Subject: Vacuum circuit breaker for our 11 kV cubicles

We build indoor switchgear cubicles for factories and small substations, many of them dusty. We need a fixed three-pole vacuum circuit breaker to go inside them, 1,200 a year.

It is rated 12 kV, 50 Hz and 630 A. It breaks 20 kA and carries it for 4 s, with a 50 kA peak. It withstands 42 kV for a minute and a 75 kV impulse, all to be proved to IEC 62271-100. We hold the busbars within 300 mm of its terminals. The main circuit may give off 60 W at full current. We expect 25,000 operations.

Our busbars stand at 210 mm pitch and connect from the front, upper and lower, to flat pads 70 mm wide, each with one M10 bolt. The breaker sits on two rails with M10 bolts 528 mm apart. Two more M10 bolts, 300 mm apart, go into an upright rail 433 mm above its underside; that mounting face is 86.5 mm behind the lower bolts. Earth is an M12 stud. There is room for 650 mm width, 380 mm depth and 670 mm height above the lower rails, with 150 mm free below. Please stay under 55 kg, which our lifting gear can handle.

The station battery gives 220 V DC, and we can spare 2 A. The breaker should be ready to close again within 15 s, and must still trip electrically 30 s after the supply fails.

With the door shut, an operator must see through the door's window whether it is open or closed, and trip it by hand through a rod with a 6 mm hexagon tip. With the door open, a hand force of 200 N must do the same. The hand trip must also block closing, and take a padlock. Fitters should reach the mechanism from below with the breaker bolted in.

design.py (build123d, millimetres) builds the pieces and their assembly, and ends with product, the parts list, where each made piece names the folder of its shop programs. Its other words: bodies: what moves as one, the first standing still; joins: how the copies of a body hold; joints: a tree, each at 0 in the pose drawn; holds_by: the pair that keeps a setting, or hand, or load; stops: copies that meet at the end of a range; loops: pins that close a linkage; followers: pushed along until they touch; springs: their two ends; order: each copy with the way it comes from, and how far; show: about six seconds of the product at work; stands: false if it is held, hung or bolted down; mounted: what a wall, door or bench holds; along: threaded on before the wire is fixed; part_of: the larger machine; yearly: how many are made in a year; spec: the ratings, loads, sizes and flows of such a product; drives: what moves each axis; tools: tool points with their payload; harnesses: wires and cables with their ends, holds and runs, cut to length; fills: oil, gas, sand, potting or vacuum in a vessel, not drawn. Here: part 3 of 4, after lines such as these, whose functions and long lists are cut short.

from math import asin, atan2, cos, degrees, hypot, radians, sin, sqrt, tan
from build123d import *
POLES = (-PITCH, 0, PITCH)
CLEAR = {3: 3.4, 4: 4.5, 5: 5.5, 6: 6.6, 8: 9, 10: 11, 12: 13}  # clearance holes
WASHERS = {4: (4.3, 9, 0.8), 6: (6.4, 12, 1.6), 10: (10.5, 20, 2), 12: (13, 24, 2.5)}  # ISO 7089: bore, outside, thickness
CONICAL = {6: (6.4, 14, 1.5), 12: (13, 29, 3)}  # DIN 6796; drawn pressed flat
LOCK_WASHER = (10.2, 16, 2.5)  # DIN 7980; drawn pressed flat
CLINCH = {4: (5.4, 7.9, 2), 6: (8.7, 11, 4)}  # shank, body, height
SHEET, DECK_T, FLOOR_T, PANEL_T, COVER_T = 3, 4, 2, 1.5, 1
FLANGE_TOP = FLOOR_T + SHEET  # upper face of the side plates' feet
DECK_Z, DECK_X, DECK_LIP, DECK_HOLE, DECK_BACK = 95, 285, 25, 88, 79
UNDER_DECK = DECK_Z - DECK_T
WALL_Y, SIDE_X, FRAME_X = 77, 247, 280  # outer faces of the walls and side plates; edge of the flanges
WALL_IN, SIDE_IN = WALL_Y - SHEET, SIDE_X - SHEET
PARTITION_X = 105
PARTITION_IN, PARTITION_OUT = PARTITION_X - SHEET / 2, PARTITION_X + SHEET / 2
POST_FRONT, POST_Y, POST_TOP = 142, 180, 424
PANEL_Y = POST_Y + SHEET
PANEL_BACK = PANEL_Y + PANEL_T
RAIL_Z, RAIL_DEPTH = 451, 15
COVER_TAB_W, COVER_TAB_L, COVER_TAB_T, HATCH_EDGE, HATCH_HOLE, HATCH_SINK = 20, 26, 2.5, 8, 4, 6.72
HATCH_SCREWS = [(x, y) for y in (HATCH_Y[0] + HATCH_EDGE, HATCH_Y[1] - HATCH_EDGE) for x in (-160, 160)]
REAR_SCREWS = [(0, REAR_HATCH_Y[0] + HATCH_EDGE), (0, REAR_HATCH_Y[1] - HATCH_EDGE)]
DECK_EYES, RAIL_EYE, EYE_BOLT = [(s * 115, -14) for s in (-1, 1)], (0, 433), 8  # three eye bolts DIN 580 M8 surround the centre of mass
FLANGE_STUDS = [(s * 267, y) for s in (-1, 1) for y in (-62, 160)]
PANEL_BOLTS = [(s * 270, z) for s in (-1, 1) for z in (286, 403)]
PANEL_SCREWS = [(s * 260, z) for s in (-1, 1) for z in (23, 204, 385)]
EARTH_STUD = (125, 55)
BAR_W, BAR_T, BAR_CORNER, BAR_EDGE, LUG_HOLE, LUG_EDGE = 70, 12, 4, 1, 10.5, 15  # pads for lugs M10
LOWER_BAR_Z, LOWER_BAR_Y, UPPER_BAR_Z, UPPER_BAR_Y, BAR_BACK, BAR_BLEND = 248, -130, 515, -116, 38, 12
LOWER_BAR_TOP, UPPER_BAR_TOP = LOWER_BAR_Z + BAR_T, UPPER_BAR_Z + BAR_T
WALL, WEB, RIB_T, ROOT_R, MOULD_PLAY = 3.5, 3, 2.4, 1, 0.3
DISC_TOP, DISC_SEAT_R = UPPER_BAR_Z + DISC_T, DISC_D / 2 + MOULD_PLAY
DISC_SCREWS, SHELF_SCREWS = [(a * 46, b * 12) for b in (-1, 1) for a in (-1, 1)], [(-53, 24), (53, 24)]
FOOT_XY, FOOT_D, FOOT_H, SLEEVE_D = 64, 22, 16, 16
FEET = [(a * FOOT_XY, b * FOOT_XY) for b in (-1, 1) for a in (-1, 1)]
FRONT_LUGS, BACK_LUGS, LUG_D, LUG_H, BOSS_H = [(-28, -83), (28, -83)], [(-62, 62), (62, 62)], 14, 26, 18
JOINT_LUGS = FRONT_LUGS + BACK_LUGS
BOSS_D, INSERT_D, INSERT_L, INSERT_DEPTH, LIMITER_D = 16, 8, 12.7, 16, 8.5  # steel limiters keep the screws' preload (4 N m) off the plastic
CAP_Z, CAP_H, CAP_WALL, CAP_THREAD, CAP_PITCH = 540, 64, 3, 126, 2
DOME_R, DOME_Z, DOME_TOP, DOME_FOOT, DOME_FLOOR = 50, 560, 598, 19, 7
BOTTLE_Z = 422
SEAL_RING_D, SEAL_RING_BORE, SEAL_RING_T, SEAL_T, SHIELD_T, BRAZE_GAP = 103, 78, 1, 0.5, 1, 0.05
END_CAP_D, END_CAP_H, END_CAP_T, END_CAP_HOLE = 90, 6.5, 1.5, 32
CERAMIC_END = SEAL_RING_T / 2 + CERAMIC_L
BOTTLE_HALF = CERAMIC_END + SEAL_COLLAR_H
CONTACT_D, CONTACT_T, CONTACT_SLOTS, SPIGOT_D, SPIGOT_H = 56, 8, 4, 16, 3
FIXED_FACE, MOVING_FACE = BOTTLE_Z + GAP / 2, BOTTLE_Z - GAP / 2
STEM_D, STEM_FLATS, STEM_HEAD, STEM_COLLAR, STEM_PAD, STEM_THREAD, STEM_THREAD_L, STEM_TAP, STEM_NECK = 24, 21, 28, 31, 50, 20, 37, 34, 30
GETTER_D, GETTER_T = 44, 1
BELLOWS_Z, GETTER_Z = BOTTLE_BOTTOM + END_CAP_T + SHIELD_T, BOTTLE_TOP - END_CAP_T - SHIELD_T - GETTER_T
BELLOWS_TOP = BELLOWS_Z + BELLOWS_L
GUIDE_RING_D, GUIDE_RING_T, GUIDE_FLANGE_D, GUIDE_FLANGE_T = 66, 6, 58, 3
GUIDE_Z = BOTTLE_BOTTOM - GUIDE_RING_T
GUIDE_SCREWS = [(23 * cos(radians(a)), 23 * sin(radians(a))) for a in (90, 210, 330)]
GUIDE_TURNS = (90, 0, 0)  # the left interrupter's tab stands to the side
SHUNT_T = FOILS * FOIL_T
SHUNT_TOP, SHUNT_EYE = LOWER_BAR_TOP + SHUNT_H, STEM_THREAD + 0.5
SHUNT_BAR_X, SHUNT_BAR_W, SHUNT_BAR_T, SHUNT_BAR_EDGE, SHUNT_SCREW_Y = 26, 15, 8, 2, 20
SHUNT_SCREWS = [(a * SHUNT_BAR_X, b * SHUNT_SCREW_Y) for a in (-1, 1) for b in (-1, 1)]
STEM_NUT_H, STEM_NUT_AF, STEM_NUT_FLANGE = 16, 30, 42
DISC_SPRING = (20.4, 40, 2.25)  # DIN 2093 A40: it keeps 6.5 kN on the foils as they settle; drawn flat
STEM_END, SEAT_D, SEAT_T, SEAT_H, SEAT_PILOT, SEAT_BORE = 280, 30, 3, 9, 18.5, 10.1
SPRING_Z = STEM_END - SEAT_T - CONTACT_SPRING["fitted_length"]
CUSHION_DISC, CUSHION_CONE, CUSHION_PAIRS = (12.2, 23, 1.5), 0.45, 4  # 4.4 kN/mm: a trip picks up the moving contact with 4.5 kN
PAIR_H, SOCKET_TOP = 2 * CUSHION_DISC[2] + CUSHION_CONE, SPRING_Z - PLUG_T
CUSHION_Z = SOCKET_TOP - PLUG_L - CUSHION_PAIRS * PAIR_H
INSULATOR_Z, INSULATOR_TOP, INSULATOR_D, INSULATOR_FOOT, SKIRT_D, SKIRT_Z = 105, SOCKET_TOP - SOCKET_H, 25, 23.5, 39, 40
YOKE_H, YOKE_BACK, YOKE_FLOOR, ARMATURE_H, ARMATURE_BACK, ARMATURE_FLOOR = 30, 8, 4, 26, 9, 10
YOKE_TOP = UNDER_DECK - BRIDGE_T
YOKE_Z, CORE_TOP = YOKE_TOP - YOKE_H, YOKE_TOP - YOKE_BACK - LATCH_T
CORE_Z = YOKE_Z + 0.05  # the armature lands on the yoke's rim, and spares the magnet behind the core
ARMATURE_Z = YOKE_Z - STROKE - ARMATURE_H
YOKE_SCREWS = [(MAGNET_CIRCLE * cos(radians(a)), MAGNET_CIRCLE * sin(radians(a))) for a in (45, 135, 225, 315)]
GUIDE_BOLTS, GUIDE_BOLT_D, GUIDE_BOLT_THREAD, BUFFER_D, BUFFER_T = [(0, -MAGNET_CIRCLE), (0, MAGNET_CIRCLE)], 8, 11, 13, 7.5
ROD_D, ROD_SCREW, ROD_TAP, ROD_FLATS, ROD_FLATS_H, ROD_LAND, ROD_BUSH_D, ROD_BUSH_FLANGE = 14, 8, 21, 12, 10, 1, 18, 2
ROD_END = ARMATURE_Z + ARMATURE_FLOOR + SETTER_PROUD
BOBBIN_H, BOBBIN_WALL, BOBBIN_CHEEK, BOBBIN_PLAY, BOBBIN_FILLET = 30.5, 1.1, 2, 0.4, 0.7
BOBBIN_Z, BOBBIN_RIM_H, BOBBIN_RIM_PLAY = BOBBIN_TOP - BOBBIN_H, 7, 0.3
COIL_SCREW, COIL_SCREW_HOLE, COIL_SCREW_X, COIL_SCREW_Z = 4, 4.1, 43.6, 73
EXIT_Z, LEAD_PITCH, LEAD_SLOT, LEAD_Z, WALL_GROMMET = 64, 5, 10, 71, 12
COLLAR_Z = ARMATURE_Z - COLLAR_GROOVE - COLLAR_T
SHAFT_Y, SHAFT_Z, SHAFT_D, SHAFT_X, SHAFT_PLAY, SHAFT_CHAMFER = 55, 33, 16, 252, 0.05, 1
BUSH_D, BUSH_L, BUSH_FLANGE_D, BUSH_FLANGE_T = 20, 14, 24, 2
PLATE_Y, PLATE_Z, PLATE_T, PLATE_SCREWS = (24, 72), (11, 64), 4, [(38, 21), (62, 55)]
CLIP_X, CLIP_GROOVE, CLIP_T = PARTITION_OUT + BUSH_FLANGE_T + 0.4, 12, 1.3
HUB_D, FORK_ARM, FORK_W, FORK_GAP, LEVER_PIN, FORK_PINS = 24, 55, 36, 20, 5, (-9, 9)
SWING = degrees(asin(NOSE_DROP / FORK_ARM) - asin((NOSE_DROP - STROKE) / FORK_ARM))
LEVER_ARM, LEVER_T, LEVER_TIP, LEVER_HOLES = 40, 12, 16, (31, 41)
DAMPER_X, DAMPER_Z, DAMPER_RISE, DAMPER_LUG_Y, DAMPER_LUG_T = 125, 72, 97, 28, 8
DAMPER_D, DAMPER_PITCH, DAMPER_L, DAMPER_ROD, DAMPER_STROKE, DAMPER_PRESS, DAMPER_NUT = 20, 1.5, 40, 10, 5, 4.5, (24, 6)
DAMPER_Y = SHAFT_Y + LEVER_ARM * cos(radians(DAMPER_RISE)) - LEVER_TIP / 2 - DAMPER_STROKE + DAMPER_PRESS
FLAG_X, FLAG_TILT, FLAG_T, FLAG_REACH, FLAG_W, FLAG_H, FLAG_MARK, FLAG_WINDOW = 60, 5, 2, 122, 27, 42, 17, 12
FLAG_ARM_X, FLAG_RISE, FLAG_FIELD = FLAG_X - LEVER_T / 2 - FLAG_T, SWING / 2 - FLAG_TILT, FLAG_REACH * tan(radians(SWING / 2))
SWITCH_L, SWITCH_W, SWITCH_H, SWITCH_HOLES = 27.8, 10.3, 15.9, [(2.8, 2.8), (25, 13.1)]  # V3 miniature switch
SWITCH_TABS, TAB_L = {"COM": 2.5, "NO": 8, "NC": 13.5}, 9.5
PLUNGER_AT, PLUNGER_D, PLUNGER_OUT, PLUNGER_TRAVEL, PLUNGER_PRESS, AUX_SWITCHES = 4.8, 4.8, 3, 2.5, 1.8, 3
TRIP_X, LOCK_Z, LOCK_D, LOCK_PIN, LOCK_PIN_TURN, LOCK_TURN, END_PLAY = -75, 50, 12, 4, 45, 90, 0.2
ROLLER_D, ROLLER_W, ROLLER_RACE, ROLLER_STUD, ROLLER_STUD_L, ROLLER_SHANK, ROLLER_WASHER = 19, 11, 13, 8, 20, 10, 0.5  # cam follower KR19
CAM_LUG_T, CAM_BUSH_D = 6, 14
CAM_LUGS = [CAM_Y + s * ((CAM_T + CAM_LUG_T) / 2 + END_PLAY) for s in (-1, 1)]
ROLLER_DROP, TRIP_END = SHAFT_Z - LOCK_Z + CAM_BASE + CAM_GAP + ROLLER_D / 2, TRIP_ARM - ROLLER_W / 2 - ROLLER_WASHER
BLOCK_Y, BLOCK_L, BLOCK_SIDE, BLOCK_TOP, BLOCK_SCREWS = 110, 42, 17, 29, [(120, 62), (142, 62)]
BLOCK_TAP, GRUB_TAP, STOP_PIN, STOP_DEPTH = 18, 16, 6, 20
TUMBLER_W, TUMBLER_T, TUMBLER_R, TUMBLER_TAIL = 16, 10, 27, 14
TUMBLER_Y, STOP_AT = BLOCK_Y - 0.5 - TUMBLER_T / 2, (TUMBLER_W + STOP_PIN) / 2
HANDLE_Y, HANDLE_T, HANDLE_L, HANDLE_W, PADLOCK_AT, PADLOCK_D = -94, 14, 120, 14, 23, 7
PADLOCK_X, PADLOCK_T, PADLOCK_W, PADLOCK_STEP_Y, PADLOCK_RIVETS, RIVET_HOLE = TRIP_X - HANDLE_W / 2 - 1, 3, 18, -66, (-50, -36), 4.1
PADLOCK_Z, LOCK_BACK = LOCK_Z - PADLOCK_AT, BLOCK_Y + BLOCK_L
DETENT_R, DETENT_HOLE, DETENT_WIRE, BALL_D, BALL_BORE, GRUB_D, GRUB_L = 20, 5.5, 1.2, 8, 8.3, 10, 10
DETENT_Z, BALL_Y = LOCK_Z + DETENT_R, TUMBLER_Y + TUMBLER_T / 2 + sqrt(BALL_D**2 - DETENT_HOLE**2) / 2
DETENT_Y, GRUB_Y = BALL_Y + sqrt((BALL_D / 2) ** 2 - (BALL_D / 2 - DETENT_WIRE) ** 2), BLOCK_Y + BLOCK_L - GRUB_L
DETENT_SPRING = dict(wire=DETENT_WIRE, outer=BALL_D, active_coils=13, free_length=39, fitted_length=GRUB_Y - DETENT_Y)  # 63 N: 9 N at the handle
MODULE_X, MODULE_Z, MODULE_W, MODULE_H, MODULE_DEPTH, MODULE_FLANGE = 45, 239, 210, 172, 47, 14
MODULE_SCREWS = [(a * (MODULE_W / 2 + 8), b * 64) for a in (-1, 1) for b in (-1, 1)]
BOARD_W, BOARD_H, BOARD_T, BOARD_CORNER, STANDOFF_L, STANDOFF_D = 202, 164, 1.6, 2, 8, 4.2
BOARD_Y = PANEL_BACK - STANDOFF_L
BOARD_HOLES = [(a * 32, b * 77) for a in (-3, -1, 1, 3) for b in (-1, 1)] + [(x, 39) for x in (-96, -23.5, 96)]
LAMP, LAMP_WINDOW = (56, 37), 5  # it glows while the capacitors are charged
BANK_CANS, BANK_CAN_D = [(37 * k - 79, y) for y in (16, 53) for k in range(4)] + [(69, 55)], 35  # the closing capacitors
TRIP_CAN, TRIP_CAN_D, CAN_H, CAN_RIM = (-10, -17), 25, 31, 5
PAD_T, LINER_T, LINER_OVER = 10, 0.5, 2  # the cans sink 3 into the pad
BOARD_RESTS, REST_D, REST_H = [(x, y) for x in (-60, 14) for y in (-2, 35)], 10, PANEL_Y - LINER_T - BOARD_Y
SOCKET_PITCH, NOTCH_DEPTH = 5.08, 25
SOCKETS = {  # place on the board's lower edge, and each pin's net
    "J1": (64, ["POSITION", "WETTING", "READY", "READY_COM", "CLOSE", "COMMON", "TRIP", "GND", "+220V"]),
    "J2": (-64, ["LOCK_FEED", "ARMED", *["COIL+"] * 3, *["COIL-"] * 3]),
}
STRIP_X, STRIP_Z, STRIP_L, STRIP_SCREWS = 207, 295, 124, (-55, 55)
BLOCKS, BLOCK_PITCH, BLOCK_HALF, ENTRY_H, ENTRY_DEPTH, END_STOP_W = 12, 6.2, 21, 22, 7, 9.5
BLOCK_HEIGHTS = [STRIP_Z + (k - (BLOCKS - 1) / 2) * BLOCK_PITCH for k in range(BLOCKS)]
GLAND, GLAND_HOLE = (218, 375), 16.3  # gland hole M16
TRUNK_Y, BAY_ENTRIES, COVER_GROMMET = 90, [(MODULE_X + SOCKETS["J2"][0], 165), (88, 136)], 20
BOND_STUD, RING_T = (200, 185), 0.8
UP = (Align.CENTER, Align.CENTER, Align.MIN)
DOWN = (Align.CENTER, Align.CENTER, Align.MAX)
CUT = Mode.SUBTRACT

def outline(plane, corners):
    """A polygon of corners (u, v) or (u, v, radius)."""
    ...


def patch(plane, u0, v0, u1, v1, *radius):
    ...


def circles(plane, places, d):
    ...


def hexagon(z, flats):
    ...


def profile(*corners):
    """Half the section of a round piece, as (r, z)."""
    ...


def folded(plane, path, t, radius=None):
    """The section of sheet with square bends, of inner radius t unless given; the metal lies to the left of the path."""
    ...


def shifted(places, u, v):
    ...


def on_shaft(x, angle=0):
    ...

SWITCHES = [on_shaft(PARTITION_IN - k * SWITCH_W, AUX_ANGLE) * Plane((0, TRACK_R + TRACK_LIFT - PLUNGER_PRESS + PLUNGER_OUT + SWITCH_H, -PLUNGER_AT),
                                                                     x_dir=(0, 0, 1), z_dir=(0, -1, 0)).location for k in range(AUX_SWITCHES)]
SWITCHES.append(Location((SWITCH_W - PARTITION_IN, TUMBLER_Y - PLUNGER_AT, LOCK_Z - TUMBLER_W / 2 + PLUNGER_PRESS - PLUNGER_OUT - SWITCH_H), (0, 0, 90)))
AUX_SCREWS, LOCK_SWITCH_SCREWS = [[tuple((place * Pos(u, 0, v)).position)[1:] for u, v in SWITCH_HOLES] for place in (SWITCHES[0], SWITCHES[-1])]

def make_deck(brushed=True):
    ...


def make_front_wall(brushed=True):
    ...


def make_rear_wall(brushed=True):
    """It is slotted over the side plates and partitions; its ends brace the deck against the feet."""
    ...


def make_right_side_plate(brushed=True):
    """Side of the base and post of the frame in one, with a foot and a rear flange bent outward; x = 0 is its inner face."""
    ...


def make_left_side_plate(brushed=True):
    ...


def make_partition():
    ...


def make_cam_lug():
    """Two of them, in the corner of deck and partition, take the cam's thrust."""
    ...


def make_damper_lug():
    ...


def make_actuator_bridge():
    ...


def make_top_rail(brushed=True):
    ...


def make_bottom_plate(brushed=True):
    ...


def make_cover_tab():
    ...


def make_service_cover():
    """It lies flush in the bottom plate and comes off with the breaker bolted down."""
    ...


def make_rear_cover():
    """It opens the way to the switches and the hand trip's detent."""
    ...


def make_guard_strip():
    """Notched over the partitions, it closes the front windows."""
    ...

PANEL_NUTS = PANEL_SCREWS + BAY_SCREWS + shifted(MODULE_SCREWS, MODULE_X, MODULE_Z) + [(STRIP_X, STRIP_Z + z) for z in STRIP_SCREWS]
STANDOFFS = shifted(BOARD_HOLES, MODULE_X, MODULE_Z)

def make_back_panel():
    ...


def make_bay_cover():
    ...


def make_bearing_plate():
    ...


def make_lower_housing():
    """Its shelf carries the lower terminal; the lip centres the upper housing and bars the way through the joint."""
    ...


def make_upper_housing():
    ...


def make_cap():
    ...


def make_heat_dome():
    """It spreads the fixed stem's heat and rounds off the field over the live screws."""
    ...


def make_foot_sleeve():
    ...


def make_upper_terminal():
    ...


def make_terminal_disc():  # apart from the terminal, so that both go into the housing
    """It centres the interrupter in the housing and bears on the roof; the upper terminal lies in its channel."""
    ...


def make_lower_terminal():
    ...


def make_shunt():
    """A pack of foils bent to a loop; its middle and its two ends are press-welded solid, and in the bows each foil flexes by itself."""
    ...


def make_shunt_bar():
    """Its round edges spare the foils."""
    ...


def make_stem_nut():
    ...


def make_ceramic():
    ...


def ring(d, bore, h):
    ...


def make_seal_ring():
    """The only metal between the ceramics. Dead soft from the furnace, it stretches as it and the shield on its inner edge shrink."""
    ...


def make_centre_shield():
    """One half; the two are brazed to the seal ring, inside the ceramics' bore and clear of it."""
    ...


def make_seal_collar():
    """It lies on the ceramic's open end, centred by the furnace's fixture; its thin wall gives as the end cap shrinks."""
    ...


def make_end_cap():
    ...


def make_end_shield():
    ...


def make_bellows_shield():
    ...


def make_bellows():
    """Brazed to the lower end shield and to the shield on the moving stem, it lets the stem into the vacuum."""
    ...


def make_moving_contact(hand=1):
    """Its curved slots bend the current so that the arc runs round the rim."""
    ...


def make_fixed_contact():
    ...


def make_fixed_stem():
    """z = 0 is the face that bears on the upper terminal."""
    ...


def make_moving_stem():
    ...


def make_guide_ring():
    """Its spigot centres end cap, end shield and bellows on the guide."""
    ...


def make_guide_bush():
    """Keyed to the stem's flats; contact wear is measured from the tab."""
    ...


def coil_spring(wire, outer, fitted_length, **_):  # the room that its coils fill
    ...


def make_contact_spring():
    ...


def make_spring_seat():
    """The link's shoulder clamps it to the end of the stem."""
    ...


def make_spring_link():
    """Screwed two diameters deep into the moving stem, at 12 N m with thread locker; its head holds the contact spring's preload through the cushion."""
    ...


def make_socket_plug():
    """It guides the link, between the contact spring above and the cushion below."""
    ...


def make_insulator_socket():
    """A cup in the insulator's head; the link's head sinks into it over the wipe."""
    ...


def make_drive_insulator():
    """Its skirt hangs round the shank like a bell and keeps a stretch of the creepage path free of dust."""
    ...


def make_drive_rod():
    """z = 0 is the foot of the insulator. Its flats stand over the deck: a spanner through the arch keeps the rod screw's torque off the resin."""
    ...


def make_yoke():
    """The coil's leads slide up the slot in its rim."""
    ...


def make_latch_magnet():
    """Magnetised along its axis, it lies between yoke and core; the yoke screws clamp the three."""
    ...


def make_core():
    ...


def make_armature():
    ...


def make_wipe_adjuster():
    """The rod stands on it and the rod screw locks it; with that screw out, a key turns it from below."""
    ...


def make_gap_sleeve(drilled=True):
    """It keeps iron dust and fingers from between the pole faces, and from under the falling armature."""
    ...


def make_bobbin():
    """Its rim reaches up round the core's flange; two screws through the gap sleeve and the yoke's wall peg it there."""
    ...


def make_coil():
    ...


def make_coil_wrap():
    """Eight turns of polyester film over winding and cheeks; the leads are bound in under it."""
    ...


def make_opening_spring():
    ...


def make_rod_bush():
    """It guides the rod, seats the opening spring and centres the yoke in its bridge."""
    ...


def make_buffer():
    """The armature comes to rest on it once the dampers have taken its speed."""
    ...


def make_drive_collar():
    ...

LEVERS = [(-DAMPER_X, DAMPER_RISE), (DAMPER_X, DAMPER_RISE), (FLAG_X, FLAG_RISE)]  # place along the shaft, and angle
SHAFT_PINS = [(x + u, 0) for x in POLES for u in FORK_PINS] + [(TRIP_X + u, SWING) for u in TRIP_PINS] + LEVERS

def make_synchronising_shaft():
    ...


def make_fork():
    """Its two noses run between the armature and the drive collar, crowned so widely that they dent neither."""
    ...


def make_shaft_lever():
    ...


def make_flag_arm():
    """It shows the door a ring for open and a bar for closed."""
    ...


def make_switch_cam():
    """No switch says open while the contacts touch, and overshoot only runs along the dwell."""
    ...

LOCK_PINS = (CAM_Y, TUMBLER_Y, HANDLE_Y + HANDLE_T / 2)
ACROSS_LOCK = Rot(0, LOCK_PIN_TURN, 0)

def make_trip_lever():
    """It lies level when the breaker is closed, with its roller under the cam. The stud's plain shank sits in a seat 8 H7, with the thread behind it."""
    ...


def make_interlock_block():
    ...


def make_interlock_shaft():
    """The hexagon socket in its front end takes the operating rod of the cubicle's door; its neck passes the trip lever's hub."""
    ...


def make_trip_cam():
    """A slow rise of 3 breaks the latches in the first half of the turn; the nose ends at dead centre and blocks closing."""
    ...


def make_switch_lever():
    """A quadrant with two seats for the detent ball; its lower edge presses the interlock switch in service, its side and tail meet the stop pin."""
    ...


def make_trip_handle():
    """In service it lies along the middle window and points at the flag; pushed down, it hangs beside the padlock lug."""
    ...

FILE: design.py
def make_detent_spring():
    return coil_spring(**DETENT_SPRING)


def make_padlock_lug():
    """Riveted to the left partition, whose inner face is x = 0, it steps out through the guard strip."""
    with BuildPart() as lug:
        step, eye, end = PADLOCK_X - PADLOCK_T + PARTITION_IN, LOCK_PINS[2], PADLOCK_W / 2
        extrude(folded(Plane.XY, [(0, PADLOCK_RIVETS[1] + end), (0, PADLOCK_STEP_Y), (step, PADLOCK_STEP_Y), (step, eye - end)], PADLOCK_T), end, both=True)
        corners = lug.edges().filter_by(Axis.X).group_by(Axis.Y)
        fillet(corners[0] + corners[-1], 5)
        extrude(circles(Plane.YZ.offset(step), [(eye, 0)], PADLOCK_D), PADLOCK_T, mode=CUT)
        extrude(circles(Plane.YZ, [(y, 0) for y in PADLOCK_RIVETS], RIVET_HOLE), PADLOCK_T, mode=CUT)
    return lug.part


# ================================================================ control gear
def make_control_board():  # charger, closing and opening capacitors and their switches
    with BuildPart() as board:
        extrude(patch(Plane.XY, -BOARD_W / 2, -BOARD_H / 2, BOARD_W / 2, BOARD_H / 2, BOARD_CORNER), BOARD_T)
        extrude(circles(Plane.XY, BOARD_HOLES, 3.2), BOARD_T, mode=CUT)
    return board.part


PAD_VENTS = [(place, BANK_CAN_D - 2 * CAN_RIM) for place in BANK_CANS] + [(TRIP_CAN, TRIP_CAN_D - 2 * CAN_RIM)]
LINER_HOLES = [(place, STANDOFF_D + 0.3) for place in BOARD_HOLES]


def make_capacitor_pad():
    """Stuck into the control cover, it grips the cans by their rims and leaves their vents and the lamp free."""
    with BuildPart() as pad:
        with BuildSketch() as face:
            for place, vent in PAD_VENTS:
                with Locations(place):
                    Rectangle(vent + 2 * CAN_RIM + 4, vent + 2 * CAN_RIM + 4)
            with Locations(LAMP):
                Rectangle(3 * LAMP_WINDOW, 2 * LAMP_WINDOW, mode=CUT)
            fillet(face.vertices(), 0.8)
        extrude(amount=PAD_T)
        for place, vent in PAD_VENTS:
            extrude(circles(Plane.XY, [place], vent), PAD_T, mode=CUT)
    return pad.part


def make_board_liner():
    """It insulates the back panel from the board's pins."""
    with BuildPart() as liner:
        with BuildSketch():
            RectangleRounded(BOARD_W + 2 * LINER_OVER, BOARD_H + 2 * LINER_OVER, BOARD_CORNER)
        extrude(amount=LINER_T)
        for place, d in LINER_HOLES:
            extrude(circles(Plane.XY, [place], d), LINER_T, mode=CUT)
    return liner.part


def make_control_cover():
    with BuildPart() as cover:
        x, z, y, bend = MODULE_W / 2, MODULE_H / 2, -MODULE_DEPTH, 2 * COVER_T
        edge = x + MODULE_FLANGE
        extrude(folded(Plane.XY, [(-edge, -COVER_T), (-x, -COVER_T), (-x, y), (x, y), (x, -COVER_T), (edge, -COVER_T)], COVER_T), z - bend, both=True)
        extrude(folded(Plane.YZ, [(-0.5, z), (y, z), (y, -z), (-0.5, -z)], COVER_T), x - bend, both=True)
        extrude(circles(Plane.XZ, MODULE_SCREWS, CLEAR[4]), COVER_T, mode=CUT)
        extrude(circles(Plane.XZ.offset(MODULE_DEPTH), [LAMP], LAMP_WINDOW), -COVER_T, mode=CUT)
        for u, pins in SOCKETS.values():  # notches for the plugs
            half = len(pins) * SOCKET_PITCH / 2 + 3
            extrude(patch(Plane.XY.offset(-z), u - half, -NOTCH_DEPTH, u + half, NOTCH_DEPTH, 2), COVER_T, mode=CUT)
    return cover.part


# ================================================================ bought parts
def shank(d, length):
    tip = min(0.6, 0.12 * d)
    return profile((0, 0), (d / 2, 0), (d / 2, tip - length), (d / 2 - tip, -length), (0, -length))


def cap_screw(d, length):  # ISO 4762
    head, key = {3: (5.5, 2.5), 4: (7, 3), 6: (10, 5), 8: (13, 6), 10: (16, 8), 12: (18, 10)}[d]
    with BuildPart() as screw:
        Cylinder(head / 2, d, align=UP)
        chamfer(screw.edges().sort_by(Axis.Z)[-1], 0.09 * d)
        revolve(shank(d, length), Axis.Z)
        extrude(hexagon(d, key), -0.55 * d, mode=CUT)
    return screw.part


def button_screw(d, length):  # ISO 7380
    head, high, key = {4: (7.6, 2.2, 2.5), 6: (10.5, 3.3, 4)}[d]
    with BuildPart() as screw:
        with BuildSketch(Plane.XZ):
            with BuildLine():
                Polyline((0.62 * key, high), (0, high), (0, 0), (head / 2, 0), (head / 2, 0.15 * high))
                RadiusArc((0.62 * key, high), (head / 2, 0.15 * high), 0.6 * head)
            make_face()
        revolve(axis=Axis.Z)
        revolve(shank(d, length), Axis.Z)
        extrude(hexagon(high, key), -0.6 * high, mode=CUT)
    return screw.part


def make_hatch_screw():  # ISO 10642
    with BuildPart() as screw:
        revolve(shank(3, 6), Axis.Z)
        Cone(0, HATCH_SINK / 2, HATCH_SINK / 2, align=DOWN)
        extrude(hexagon(0, 2), -1.1, mode=CUT)
    return screw.part


def hex_nut(d, flats, high):
    with BuildPart() as nut:
        extrude(hexagon(0, flats), high)
        revolve(profile((d / 2, 0), (flats / 2 - 0.1, 0), (0.6 * flats, 0.07 * flats), (0.6 * flats, high - 0.07 * flats), (flats / 2 - 0.1, high), (d / 2, high)),
                Axis.Z, mode=Mode.INTERSECT)
    return nut.part


def weld_nut(d, flats, high):  # DIN 928
    with BuildPart() as nut:
        Box(flats, flats, high, align=UP)
        chamfer(nut.edges().filter_by(Axis.Z), 1.4)
        Hole(d / 2)
    return nut.part


def lock_nut(d, flats, metal, high):  # ISO 7040, ISO 10511
    with BuildPart() as nut:
        add(hex_nut(d, flats, metal))
        revolve(profile((d / 2, metal), (0.47 * flats, metal), (0.4 * flats, high), (d / 2, high)), Axis.Z)
    return nut.part


def washer(bore, d, t):
    return ring(d, bore, t)


def make_lock_washer():
    with BuildPart() as lock:
        add(washer(*LOCK_WASHER))
        Box(LOCK_WASHER[1], 1, 4 * LOCK_WASHER[2], rotation=(20, 0, 0), align=(Align.MIN, Align.CENTER, Align.CENTER), mode=CUT)
    return lock.part


def make_cushion_disc():  # DIN 2093
    with BuildPart() as disc:
        bore, d, t = CUSHION_DISC
        revolve(profile((d / 2, 0), (d / 2, t), (bore / 2, t + CUSHION_CONE), (bore / 2, CUSHION_CONE)), Axis.Z)
    return disc.part


def spring_pin(d, length):  # ISO 8748
    with BuildPart() as pin:
        Cylinder(d / 2, length, align=UP)
        chamfer(pin.edges().filter_by(GeomType.CIRCLE), 0.1 * d)
        Hole(d / 4)
    return pin.part


def clinch_nut(d):
    neck, body, high = CLINCH[d]
    with BuildPart() as nut:
        revolve(profile((d / 2, -0.9), (neck / 2, -0.9), (neck / 2, 0), (body / 2, 0), (body / 2, high), (d / 2, high)), Axis.Z)
    return nut.part


def clinch_stud(d, length):
    """Its head lies flush in the sheet."""
    with BuildPart() as stud:
        Cylinder(d / 2, length, align=UP)
        chamfer(stud.edges().sort_by(Axis.Z)[-1], min(0.6, 0.12 * d))
    return stud.part


def grommet(hole, t):
    with BuildPart() as part:
        r = hole / 2
        revolve(profile((r - 2, -2, 0.8), (r + 2.5, -2, 1.2), (r + 2.5, 0), (r, 0), (r, t), (r + 0.8, t), (r - 0.5, t + 2.5), (r - 2, t + 2.5, 0.8)), Axis.Z)
    return part.part


def make_guide_bolt():  # ISO 7379
    """It keeps the armature from turning, and its head is the open stop."""
    with BuildPart() as bolt:
        head = ARMATURE_Z - BUFFER_T - YOKE_Z
        revolve(profile((0, GUIDE_BOLT_THREAD), (2.4, GUIDE_BOLT_THREAD), (3, GUIDE_BOLT_THREAD - 0.6), (3, 0), (GUIDE_BOLT_D / 2, 0),
                        (GUIDE_BOLT_D / 2, head), (BUFFER_D / 2, head), (BUFFER_D / 2, head - 5.5, 0.6), (0, head - 5.5)), Axis.Z)
        extrude(hexagon(head - 5.5, 4), 3.3, mode=CUT)
    return bolt.part


def make_housing_insert():  # its knurl, 8.7 across, melts into the hole and is not drawn
    with BuildPart() as insert:
        Cylinder(INSERT_D / 2, INSERT_L, align=DOWN)
        Hole(3)
    return insert.part


def make_earth_stud():  # weld bolt for a lug M12
    with BuildPart() as stud:
        Cylinder(12, 4, align=UP)
        revolve(shank(12, 30), Axis.Z)
    return stud.part


def make_shaft_bush():
    with BuildPart() as bush:
        revolve(profile((SHAFT_D / 2, -BUSH_FLANGE_T), (BUSH_FLANGE_D / 2, -BUSH_FLANGE_T), (BUSH_FLANGE_D / 2, 0), (BUSH_D / 2, 0),
                        (BUSH_D / 2, BUSH_L - 0.5), (BUSH_D / 2 - 0.3, BUSH_L), (SHAFT_D / 2, BUSH_L)), Axis.Z)
    return bush.part


def make_shaft_clip():  # DIN 6799
    with BuildPart() as clip:
        Cylinder(11.5, CLIP_T, align=UP)
        Hole(CLIP_GROOVE / 2)
        extrude(patch(Plane.XY, 0, -5.1, 12, 5.1), CLIP_T, mode=CUT)
    return clip.part


def make_switch():
    with BuildPart() as case:
        extrude(patch(Plane.XZ, 0, 0, SWITCH_L, SWITCH_H, 2), -SWITCH_W)
        extrude(circles(Plane.XZ, SWITCH_HOLES, 3.1), -SWITCH_W, mode=CUT)
        with Locations((PLUNGER_AT, SWITCH_W / 2, SWITCH_H)):
            Box(PLUNGER_D + 0.2, 4.4, 3 + PLUNGER_TRAVEL, align=DOWN, mode=CUT)
        with Locations(*[(SWITCH_L + (TAB_L - 1) / 2, SWITCH_W / 2, z) for z in SWITCH_TABS.values()]):
            Box(TAB_L + 1, 4.8, 0.5)
    return case.part


def make_switch_plunger():  # its roller is drawn as a round tip
    with BuildPart() as plunger:
        r, face = PLUNGER_D / 2, Plane.XZ.offset(-SWITCH_W / 2)
        axle = SWITCH_H + PLUNGER_OUT - r
        extrude(patch(face, PLUNGER_AT - r, SWITCH_H - 3, PLUNGER_AT + r, axle), 2.1, both=True)
        extrude(circles(face, [(PLUNGER_AT, axle)], PLUNGER_D), 2.1, both=True)
    return plunger.part

def make_damper():
    with BuildPart() as case:
        revolve(shank(DAMPER_D, DAMPER_L), Axis.Z)
        Cylinder(DAMPER_ROD / 2 + 0.05, 3 * DAMPER_STROKE, align=DOWN, mode=CUT)
        extrude(hexagon(-DAMPER_L, 6), 4, mode=CUT)
    return case.part


def make_damper_rod():
    with BuildPart() as rod:
        Cylinder(DAMPER_ROD / 2, 3 * DAMPER_STROKE, align=DOWN)
    return rod.part


def make_roller_stud():
    with BuildPart() as stud:
        revolve(shank(ROLLER_STUD, ROLLER_STUD_L), Axis.Z)
        Cylinder(ROLLER_RACE / 2, ROLLER_W + 2 * ROLLER_WASHER, align=UP)
        for z in (0, ROLLER_W + ROLLER_WASHER + 0.05):
            extrude(circles(Plane.XY.offset(z), [(0, 0)], ROLLER_RACE + 2), ROLLER_WASHER - 0.05)
        extrude(hexagon(ROLLER_W + 2 * ROLLER_WASHER, 4), -4, mode=CUT)
    return stud.part


def make_detent_ball():
    with BuildPart() as ball:
        Sphere(BALL_D / 2)
    return ball.part


def make_detent_screw():  # ISO 4026
    with BuildPart() as screw:
        revolve(shank(GRUB_D, GRUB_L), Axis.Z)
        extrude(hexagon(0, 5), -4, mode=CUT)
    return screw.part


def make_lug_rivet():
    with BuildPart() as rivet:
        grip = SHEET + PADLOCK_T
        revolve(profile((0, 2.4), (3.5, 2.4, 2.2), (3.5, 0), (2, 0), (2, -grip), (3.5, -grip), (3.5, -grip - 2.4, 2.2), (0, -grip - 2.4)), Axis.Z)
    return rivet.part


def make_board_rest():  # they back the board against the pad
    with BuildPart() as rest:
        Cone(REST_D / 2 - 0.8, REST_D / 2, REST_H, align=DOWN)
    return rest.part


def make_terminal_rail():  # DIN rail 35 x 7.5
    with BuildPart() as rail:
        half = [(13.5, 0), (13.5, -6.5), (17.5, -6.5), (17.5, -7.5), (12.5, -7.5), (12.5, -1)]
        extrude(outline(Plane.XY, half + [(-x, y) for x, y in half[::-1]]), STRIP_L / 2, both=True)
        extrude(circles(Plane.XZ, [(0, z) for z in STRIP_SCREWS], 5.3), 1, mode=CUT)
    return rail.part


def rail_block(height):
    """The outline of a block with a DIN foot; y = 0 is the back of the rail."""
    half = [(17.6, -7.5), (17.6, -6.4), (16.5, -6.4), (17.6, -4), (BLOCK_HALF, -4), (BLOCK_HALF, 12 - height), (14, 8 - height), (12, -height)]
    return outline(Plane.XY, half + [(-x, y) for x, y in half[::-1]])


def make_terminal_block():
    with BuildPart() as block:
        extrude(rail_block(42), BLOCK_PITCH / 2, both=True)
        extrude(circles(Plane.XZ.offset(42), [(-8, 0), (8, 0)], 4), -8, mode=CUT)
        with Locations((-BLOCK_HALF, -ENTRY_H, 0), (BLOCK_HALF, -ENTRY_H, 0)):
            Box(2 * ENTRY_DEPTH, 5, 4, mode=CUT)
    return block.part


def make_end_stop():
    with BuildPart() as stop:
        extrude(rail_block(36), END_STOP_W / 2, both=True)
        extrude(circles(Plane.XZ.offset(36), [(0, 0)], 6), -8, mode=CUT)
    return stop.part


def make_gland():  # gland M16
    with BuildPart() as gland:
        revolve(profile((0, -8), (8, -8), (8, 0), (7.6, 0), (7.6, 5.5), (10.6, 5.5), (10.6, 19), (7.6, 25), (0, 25)), Axis.Z)
        extrude(hexagon(0, 19), 3.5)
        Hole(5)
    return gland.part


# ================================================================ places
FLIP, TO_FRONT, TO_BACK, TO_RIGHT, TO_LEFT = Rot(180, 0, 0), Rot(90, 0, 0), Rot(-90, 0, 0), Rot(0, 90, 0), Rot(0, -90, 0)  # where a piece's +z points
OUTWARD = ((-1, TO_LEFT), (1, TO_RIGHT))


def each_pole(piece, z, places=((0, 0),), turn=Rot()):
    return [Location((x + u, v, z)) * turn * piece for x in POLES for u, v in places]


def each_guide(piece, z, places=((0, 0),), turn=Rot()):
    return [Location((x, 0, z), (0, 0, angle)) * Pos(u, v) * turn * piece for x, angle in zip(POLES, GUIDE_TURNS) for u, v in places]


def both_ends(piece, heights, turn=Rot()):
    """Copies in the upper half of each interrupter and, turned over, in the lower."""
    return [Location((x, 0, BOTTLE_Z)) * half * Pos(0, 0, z) * turn * piece for x in POLES for half in (FLIP, Rot()) for z in heights]


def cushions(disc):
    """Nested pairs, every other one turned over."""
    pairs = [Pos(0, 0, (k + 1) * PAIR_H) * FLIP if k % 2 else Pos(0, 0, k * PAIR_H) for k in range(CUSHION_PAIRS)]
    stack = sorted((pair * Pos(0, 0, z) for pair in pairs for z in (0, CUSHION_DISC[2])), key=lambda place: (place * Pos(0, 0, 1)).position.Z)
    return [Location((x, 0, CUSHION_Z)) * place * disc for x in POLES for place in stack]


def on_panel(piece, y, places, turn=TO_FRONT):
    return [Location((x, y, z)) * turn * piece for x, z in places]


ROLLER = on_shaft(TRIP_X, SWING) * Pos(0, -TRIP_END, -ROLLER_DROP) * TO_FRONT
DAMPERS = [(s * DAMPER_X, DAMPER_Z) for s in (-1, 1)]

if __name__ == "__main__":
    partition, bearing_plate, bush, clip = make_partition(), make_bearing_plate(), make_shaft_bush(), make_shaft_clip()
    fork, lever, switch, plunger = make_fork(), make_shaft_lever(), make_switch(), make_switch_plunger()
    terminal_block, end_stop, flange_stud, flange_nut = make_terminal_block(), make_end_stop(), clinch_stud(6, 15), lock_nut(6, 10, 5.2, 7)
    washer_6, washer_12, lever_pin, lock_pin = washer(*WASHERS[6]), washer(*WASHERS[12]), spring_pin(LEVER_PIN, HUB_D), spring_pin(LOCK_PIN, HUB_D)
    button_4x8, button_6x12, cap_6x16, block_screw, aux_screw = button_screw(4, 8), button_screw(6, 12), cap_screw(6, 16), cap_screw(8, 16), cap_screw(3, 35)
    wall_grommet, cover_grommet, conical_12, clinch_6 = grommet(WALL_GROMMET, SHEET), grommet(COVER_GROMMET, COVER_T), washer(*CONICAL[12]), clinch_nut(6)
    cam_lug, cam_bush, damper_lug = make_cam_lug(), ring(CAM_BUSH_D, LOCK_D, CAM_LUG_T), make_damper_lug()
    foot_nut, eye_nut, coil_screw, lug_rivet = weld_nut(10, 17, 8), weld_nut(EYE_BOLT, 14, 6.5), button_screw(COIL_SCREW, 10), make_lug_rivet()
    cover_tab, hatch_screw, flag_screw, switch_screw, web_limiter = make_cover_tab(), make_hatch_screw(), cap_screw(4, 25), cap_screw(3, 16), ring(LIMITER_D, CLEAR[6], WEB)
    assembly = Compound(children=[
        Location((0, 0, DECK_Z)) * make_deck(),  # Deck-1
        Location((0, -WALL_Y, 0)) * make_front_wall(),  # Front wall-1
        Location((0, WALL_IN, 0)) * make_rear_wall(),  # Rear wall-1
        Location((SIDE_IN, 0, 0)) * make_right_side_plate(),  # Right side plate-1
        Location((-SIDE_IN, 0, 0)) * make_left_side_plate(),  # Left side plate-1
        *[Location((s * PARTITION_X, 0, 0)) * partition for s in (-1, 1)],  # Partition
        *[Location((TRIP_X, y, LOCK_Z)) * cam_lug for y in CAM_LUGS],  # Cam lug
        *[Location((x, DAMPER_LUG_Y + DAMPER_LUG_T / 2, z), (0, 0, 180 * (x < 0))) * damper_lug for x, z in DAMPERS],  # Damper lug
        *each_pole(make_actuator_bridge(), YOKE_TOP),  # Actuator bridge
        Location((0, POST_Y, RAIL_Z)) * make_top_rail(),  # Top rail-1
        *each_pole(foot_nut, UNDER_DECK, FEET, FLIP),  # Weld nut
        *[Location((x, y, UNDER_DECK)) * FLIP * eye_nut for x, y in DECK_EYES],  # Lifting nut
        Location((-SIDE_IN, *EARTH_STUD)) * TO_RIGHT * make_earth_stud(),  # Earth stud-1
        *[Location((-SIDE_X - k * WASHERS[12][2], *EARTH_STUD)) * TO_LEFT * washer_12 for k in (0, 1)],  # Earth washer
        Location((-SIDE_X - 2 * WASHERS[12][2], *EARTH_STUD)) * TO_LEFT * conical_12,  # Earth spring washer-1
        Location((-SIDE_X - 2 * WASHERS[12][2] - CONICAL[12][2], *EARTH_STUD)) * TO_LEFT * hex_nut(12, 18, 10.8),  # Earth nut-1
        Location((0, 0, 0)) * make_bottom_plate(),  # Bottom plate-1
        *[Location((x, y, 0)) * flange_stud for x, y in FLANGE_STUDS],  # Flange stud
        *[Location((x, y, FLANGE_TOP)) * flange_nut for x, y in FLANGE_STUDS],  # Flange nut
        *[Location((x, y, FLOOR_T), (0, 0, 180 * (y < 0))) * cover_tab for x, y in HATCH_SCREWS],  # Cover tab
        *[Location((x, y, FLOOR_T), (0, 0, angle)) * cover_tab for (x, y), angle in zip(REAR_SCREWS, (180, 0))],  # Cover tab
        Location((0, 0, 0)) * make_service_cover(),  # Service cover-1
        Location((0, 0, 0)) * make_rear_cover(),  # Rear cover-1
        *[Location((x, y, 0)) * FLIP * hatch_screw for x, y in HATCH_SCREWS + REAR_SCREWS],  # Hatch screw
        Location((0, -WALL_IN, 0)) * make_guard_strip(),  # Guard strip-1
        Location((0, PANEL_Y, 0)) * make_back_panel(),  # Back panel-1
        *on_panel(clinch_6, PANEL_BACK, PANEL_BOLTS, TO_BACK),  # Clinch nut M6
        *on_panel(clinch_nut(4), PANEL_BACK, PANEL_NUTS, TO_BACK),  # Clinch nut M4
        *on_panel(button_screw(6, 10), POST_Y, PANEL_BOLTS),  # Panel bolt
        *on_panel(button_4x8, POST_Y, PANEL_SCREWS),  # Panel screw
        Location((0, PANEL_Y, UNDER_DECK)) * make_bay_cover(),  # Bay cover-1
        *on_panel(button_screw(4, 6), PANEL_Y - COVER_T, PANEL_NUTS[len(PANEL_SCREWS):]),  # Cover screw

        *each_pole(make_lower_housing(), DECK_Z),  # Lower housing
        *each_pole(make_foot_sleeve(), DECK_Z, FEET),  # Foot sleeve
        *each_pole(washer(*WASHERS[10]), DECK_Z + FOOT_H, FEET),  # Foot washer
        *each_pole(make_lock_washer(), DECK_Z + FOOT_H + WASHERS[10][2], FEET),  # Foot lock washer
        *each_pole(cap_screw(10, 35), DECK_Z + FOOT_H + WASHERS[10][2] + LOCK_WASHER[2], FEET),  # Foot bolt
        *each_pole(make_housing_insert(), LOWER_BAR_Z, JOINT_LUGS),  # Housing insert
        *each_pole(make_upper_housing(), LOWER_BAR_Z),  # Upper housing
        *each_pole(ring(LIMITER_D, CLEAR[6], LUG_H - BAR_T), LOWER_BAR_TOP, FRONT_LUGS),  # Front limiter
        *each_pole(ring(LIMITER_D, CLEAR[6], LUG_H), LOWER_BAR_Z, BACK_LUGS),  # Rear limiter
        *each_pole(web_limiter, DISC_TOP, DISC_SCREWS),  # Disc limiter
        *each_pole(web_limiter, LOWER_BAR_Z - WEB, SHELF_SCREWS),  # Shelf limiter
        *each_pole(washer_6, LOWER_BAR_Z + LUG_H, JOINT_LUGS),  # Housing washer
        *each_pole(cap_screw(6, 40), LOWER_BAR_Z + LUG_H + WASHERS[6][2], JOINT_LUGS),  # Housing screw
        *each_pole(make_cap(), CAP_Z),  # Cap
        *each_pole(make_heat_dome(), DISC_TOP),  # Heat dome
        *each_pole(conical_12, DISC_TOP + DOME_FLOOR),  # Stem washer
        *each_pole(cap_screw(12, 50), DISC_TOP + DOME_FLOOR + CONICAL[12][2]),  # Stem bolt
        *each_pole(make_upper_terminal(), UPPER_BAR_Z),  # Upper terminal
        *each_pole(make_terminal_disc(), UPPER_BAR_Z),  # Terminal disc
        *each_pole(washer_6, DISC_TOP + WEB, DISC_SCREWS),  # Disc washer
        *each_pole(cap_6x16, DISC_TOP + WEB + WASHERS[6][2], DISC_SCREWS),  # Disc screw
        *each_pole(make_lower_terminal(), LOWER_BAR_Z),  # Lower terminal
        *each_pole(washer_6, LOWER_BAR_Z - WEB, SHELF_SCREWS, FLIP),  # Shelf washer
        *each_pole(cap_6x16, LOWER_BAR_Z - WEB - WASHERS[6][2], SHELF_SCREWS, FLIP),  # Shelf screw
        *each_pole(make_shunt(), LOWER_BAR_TOP),  # Shunt
        *each_pole(make_shunt_bar(), LOWER_BAR_TOP + SHUNT_T, [(-SHUNT_BAR_X, 0), (SHUNT_BAR_X, 0)]),  # Shunt bar
        *each_pole(washer(*CONICAL[6]), LOWER_BAR_Z, SHUNT_SCREWS, FLIP),  # Shunt washer
        *each_pole(cap_screw(6, 25), LOWER_BAR_Z - CONICAL[6][2], SHUNT_SCREWS, FLIP),  # Shunt screw
        *each_pole(make_stem_nut(), SHUNT_TOP),  # Stem nut
        *each_pole(washer(*DISC_SPRING), SHUNT_TOP - SHUNT_T, turn=FLIP),  # Disc spring
        *each_pole(hex_nut(STEM_THREAD, STEM_NUT_AF, 10), SHUNT_TOP - SHUNT_T - DISC_SPRING[2], turn=FLIP),  # Stem lock nut

        *both_ends(make_ceramic(), [SEAL_RING_T / 2]),  # Ceramic
        *each_pole(make_seal_ring(), BOTTLE_Z - SEAL_RING_T / 2),  # Seal ring
        *both_ends(make_seal_collar(), [CERAMIC_END]),  # Seal collar
        *both_ends(make_centre_shield(), [SEAL_RING_T / 2]),  # Centre shield
        *both_ends(make_end_cap(), [BOTTLE_HALF + END_CAP_H], FLIP),  # End cap
        *both_ends(make_end_shield(), [BOTTLE_HALF + END_CAP_H - END_CAP_T], FLIP),  # End shield
        *each_pole(make_fixed_stem(), UPPER_BAR_Z),  # Fixed stem
        *each_pole(ring(GETTER_D, END_CAP_HOLE + 0.2, GETTER_T), GETTER_Z),  # Getter
        *each_pole(make_fixed_contact(), FIXED_FACE + CONTACT_T, turn=FLIP),  # Fixed contact
        *each_pole(make_moving_contact(), MOVING_FACE - CONTACT_T),  # Moving contact
        *each_guide(make_moving_stem(), STEM_END),  # Moving stem
        *each_pole(make_bellows(), BELLOWS_Z),  # Bellows
        *each_pole(make_bellows_shield(), BELLOWS_TOP + SHIELD_T, turn=FLIP),  # Bellows shield
        *each_guide(make_guide_ring(), GUIDE_Z),  # Guide ring
        *each_guide(make_guide_bush(), GUIDE_Z),  # Guide bush
        *each_guide(button_4x8, GUIDE_Z - GUIDE_FLANGE_T, GUIDE_SCREWS, FLIP),  # Guide screw

        *each_pole(make_spring_link(), STEM_END),  # Spring link
        *each_pole(make_spring_seat(), STEM_END),  # Spring seat
        *each_pole(make_contact_spring(), SPRING_Z),  # Contact spring
        *each_pole(make_socket_plug(), SOCKET_TOP),  # Socket plug
        *cushions(make_cushion_disc()),  # Cushion disc
        *each_pole(make_insulator_socket(), INSULATOR_TOP),  # Insulator socket
        *each_pole(make_drive_insulator(), INSULATOR_Z),  # Drive insulator
        *each_pole(make_drive_rod(), INSULATOR_Z),  # Drive rod
        *each_pole(make_yoke(), YOKE_TOP),  # Yoke
        *each_pole(make_latch_magnet(), CORE_TOP),  # Latch magnet
        *each_pole(make_core(), CORE_Z),  # Core
        *each_pole(button_screw(6, 25), UNDER_DECK, YOKE_SCREWS),  # Yoke screw
        *each_pole(make_rod_bush(), YOKE_TOP - YOKE_FLOOR),  # Rod bush
        *each_pole(make_gap_sleeve(), YOKE_Z),  # Gap sleeve
        *each_pole(make_bobbin(), BOBBIN_Z),  # Bobbin
        *each_pole(make_coil(), BOBBIN_Z + BOBBIN_CHEEK),  # Coil
        *each_pole(make_coil_wrap(), BOBBIN_Z),  # Coil wrap
        *[Location((x + s * COIL_SCREW_X, 0, COIL_SCREW_Z)) * turn * coil_screw for x in POLES for s, turn in OUTWARD],  # Coil screw
        *each_pole(make_opening_spring(), ARMATURE_Z + ARMATURE_FLOOR),  # Opening spring
        *each_pole(make_armature(), ARMATURE_Z),  # Armature
        *each_pole(make_guide_bolt(), CORE_Z, GUIDE_BOLTS),  # Guide bolt
        *each_pole(make_buffer(), ARMATURE_Z - BUFFER_T, GUIDE_BOLTS),  # Buffer
        *each_pole(make_drive_collar(), COLLAR_Z),  # Drive collar
        *each_pole(make_wipe_adjuster(), ROD_END),  # Wipe adjuster
        *each_pole(cap_screw(ROD_SCREW, 30), COLLAR_Z + ROD_SCREW, turn=FLIP),  # Rod screw

        on_shaft(0) * make_synchronising_shaft(),  # Synchronising shaft-1
        *[on_shaft(-s * PARTITION_OUT) * turn * bush for s, turn in OUTWARD[::-1]],  # Shaft bush
        *[on_shaft(-s * (SIDE_X + PLATE_T)) * turn * bush for s, turn in OUTWARD[::-1]],  # Shaft bush
        *[on_shaft(s * (SIDE_X + PLATE_T / 2)) * bearing_plate for s in (-1, 1)],  # Bearing plate
        *[Location((-s * SIDE_IN, y, z)) * turn * clinch_6 for s, turn in OUTWARD[::-1] for y, z in PLATE_SCREWS],  # Plate nut
        *[Location((s * (SIDE_X + PLATE_T), y, z)) * turn * button_6x12 for s, turn in OUTWARD for y, z in PLATE_SCREWS],  # Plate screw
        *[on_shaft(x) * TO_LEFT * clip for x in (-CLIP_X, CLIP_X + CLIP_T)],  # Shaft clip
        *[on_shaft(x) * fork for x in POLES],  # Fork
        *[on_shaft(x, angle) * lever for x, angle in LEVERS],  # Shaft lever
        *[on_shaft(x, angle) * Pos(0, 0, -HUB_D / 2) * lever_pin for x, angle in SHAFT_PINS],  # Lever pin
        on_shaft(TRIP_X, SWING) * make_trip_lever(),  # Trip lever-1
        ROLLER * make_roller_stud(),  # Roller stud-1
        ROLLER * Pos(0, 0, ROLLER_WASHER) * ring(ROLLER_D, ROLLER_RACE + 0.06, ROLLER_W),  # Trip roller-1
        *on_panel(make_damper(), DAMPER_Y, DAMPERS, TO_BACK),  # Damper
        *on_panel(make_damper_rod(), DAMPER_Y + DAMPER_STROKE - DAMPER_PRESS, DAMPERS, TO_BACK),  # Damper rod
        *on_panel(hex_nut(DAMPER_D, *DAMPER_NUT), DAMPER_LUG_Y, DAMPERS),  # Damper nut
        on_shaft(FLAG_ARM_X, FLAG_RISE) * make_flag_arm(),  # Flag arm-1
        on_shaft(FLAG_X + LEVER_T / 2, FLAG_RISE) * make_switch_cam(),  # Switch cam-1
        *[on_shaft(FLAG_ARM_X, FLAG_RISE) * Pos(0, u, 0) * TO_LEFT * flag_screw for u in LEVER_HOLES],  # Flag screw
        *[place * switch for place in SWITCHES],  # Switch
        *[place * plunger for place in SWITCHES[:AUX_SWITCHES]],  # Switch plunger
        SWITCHES[-1] * Pos(0, 0, -PLUNGER_PRESS) * plunger,  # Switch plunger-4
        *[Location((PARTITION_IN - AUX_SWITCHES * SWITCH_W, y, z)) * TO_LEFT * aux_screw for y, z in AUX_SCREWS],  # Auxiliary screw

        Location((TRIP_X, BLOCK_Y, LOCK_Z)) * make_interlock_block(),  # Interlock block-1
        *[Location((-PARTITION_OUT, y, z)) * TO_LEFT * block_screw for y, z in BLOCK_SCREWS],  # Block screw
        *[Location((TRIP_X, y + CAM_LUG_T / 2, LOCK_Z)) * TO_FRONT * cam_bush for y in CAM_LUGS],  # Cam bush
        Location((TRIP_X, 0, LOCK_Z)) * make_interlock_shaft(),  # Interlock shaft-1
        Location((TRIP_X, LOCK_PINS[0], LOCK_Z)) * make_trip_cam(),  # Trip cam-1
        Location((TRIP_X, LOCK_PINS[1], LOCK_Z)) * make_switch_lever(),  # Switch lever-1
        Location((TRIP_X, LOCK_PINS[2], LOCK_Z)) * make_trip_handle(),  # Trip handle-1
        Location((TRIP_X, LOCK_PINS[0], LOCK_Z)) * ACROSS_LOCK * Pos(0, 0, -9) * spring_pin(LOCK_PIN, 20),  # Cam pin-1
        *[Location((TRIP_X, y, LOCK_Z)) * ACROSS_LOCK * Pos(0, 0, -HUB_D / 2) * lock_pin for y in LOCK_PINS[1:]],  # Interlock pin
        Location((TRIP_X + STOP_AT, BLOCK_Y + STOP_DEPTH, LOCK_Z - STOP_AT)) * TO_FRONT * spring_pin(STOP_PIN, STOP_DEPTH + TUMBLER_T),  # Stop pin-1

        Location((TRIP_X, BALL_Y, DETENT_Z)) * make_detent_ball(),  # Detent ball-1
        Location((TRIP_X, DETENT_Y, DETENT_Z)) * TO_BACK * make_detent_spring(),  # Detent spring-1
        Location((TRIP_X, BLOCK_Y + BLOCK_L, DETENT_Z)) * TO_BACK * make_detent_screw(),  # Detent screw-1
        *[Location((SWITCH_W - PARTITION_IN, y, z)) * TO_RIGHT * switch_screw for y, z in LOCK_SWITCH_SCREWS],  # Switch screw
        Location((-PARTITION_IN, 0, PADLOCK_Z)) * make_padlock_lug(),  # Padlock lug-1
        *[Location((PADLOCK_T - PARTITION_IN, y, PADLOCK_Z)) * TO_RIGHT * lug_rivet for y in PADLOCK_RIVETS],  # Lug rivet

        Location((MODULE_X, BOARD_Y, MODULE_Z)) * TO_FRONT * make_control_board(),  # Control board-1
        *on_panel(ring(STANDOFF_D, 3, STANDOFF_L), PANEL_BACK, STANDOFFS),  # Standoff
        *on_panel(cap_screw(3, 6), BOARD_Y - BOARD_T, STANDOFFS),  # Board screw
        Location((MODULE_X, PANEL_Y, MODULE_Z)) * make_control_cover(),  # Control cover-1
        Location((MODULE_X, PANEL_Y - MODULE_DEPTH + COVER_T + PAD_T, MODULE_Z)) * TO_FRONT * make_capacitor_pad(),  # Capacitor pad-1
        Location((MODULE_X, PANEL_Y, MODULE_Z)) * TO_FRONT * make_board_liner(),  # Board liner-1
        *on_panel(make_board_rest(), PANEL_Y - LINER_T, shifted(BOARD_RESTS, MODULE_X, MODULE_Z), TO_BACK),  # Board rest
        Location((STRIP_X, PANEL_Y, STRIP_Z)) * make_terminal_rail(),  # Terminal rail-1
        Location((STRIP_X, PANEL_Y, BLOCK_HEIGHTS[0])) * terminal_block,  # Earth block-1
        *[Location((STRIP_X, PANEL_Y, z)) * terminal_block for z in BLOCK_HEIGHTS[1:]],  # Terminal block
        *on_panel(clinch_stud(4, 10), PANEL_BACK, [BOND_STUD]),  # Panel earth stud
        *on_panel(washer(*WASHERS[4]), PANEL_Y - RING_T, [BOND_STUD]),  # Panel earth washer
        *on_panel(lock_nut(4, 7, 3.2, 5), PANEL_Y - RING_T - WASHERS[4][2], [BOND_STUD]),  # Panel earth nut
        *[Location((STRIP_X, PANEL_Y, STRIP_Z + s * (BLOCKS * BLOCK_PITCH + END_STOP_W) / 2)) * end_stop for s in (-1, 1)],  # End stop
        *on_panel(make_gland(), PANEL_BACK, [GLAND], TO_BACK),  # Gland
        *on_panel(hex_nut(16, 22, 5), PANEL_Y, [GLAND]),  # Gland nut
        *on_panel(wall_grommet, WALL_Y, [(x, LEAD_Z) for x in POLES]),  # Wall grommet
        *[Location((s * PARTITION_IN, TRUNK_Y, LEAD_Z)) * turn * wall_grommet for s, turn in OUTWARD],  # Wall grommet
        *[Location((x, y, UNDER_DECK)) * cover_grommet for x, y in BAY_ENTRIES],  # Cover grommet
    ])


# ================================================================ product
YELLOW_ZINC, SILVERED = "#aaa070 yellow zinc steel", "#e4dccb silver"
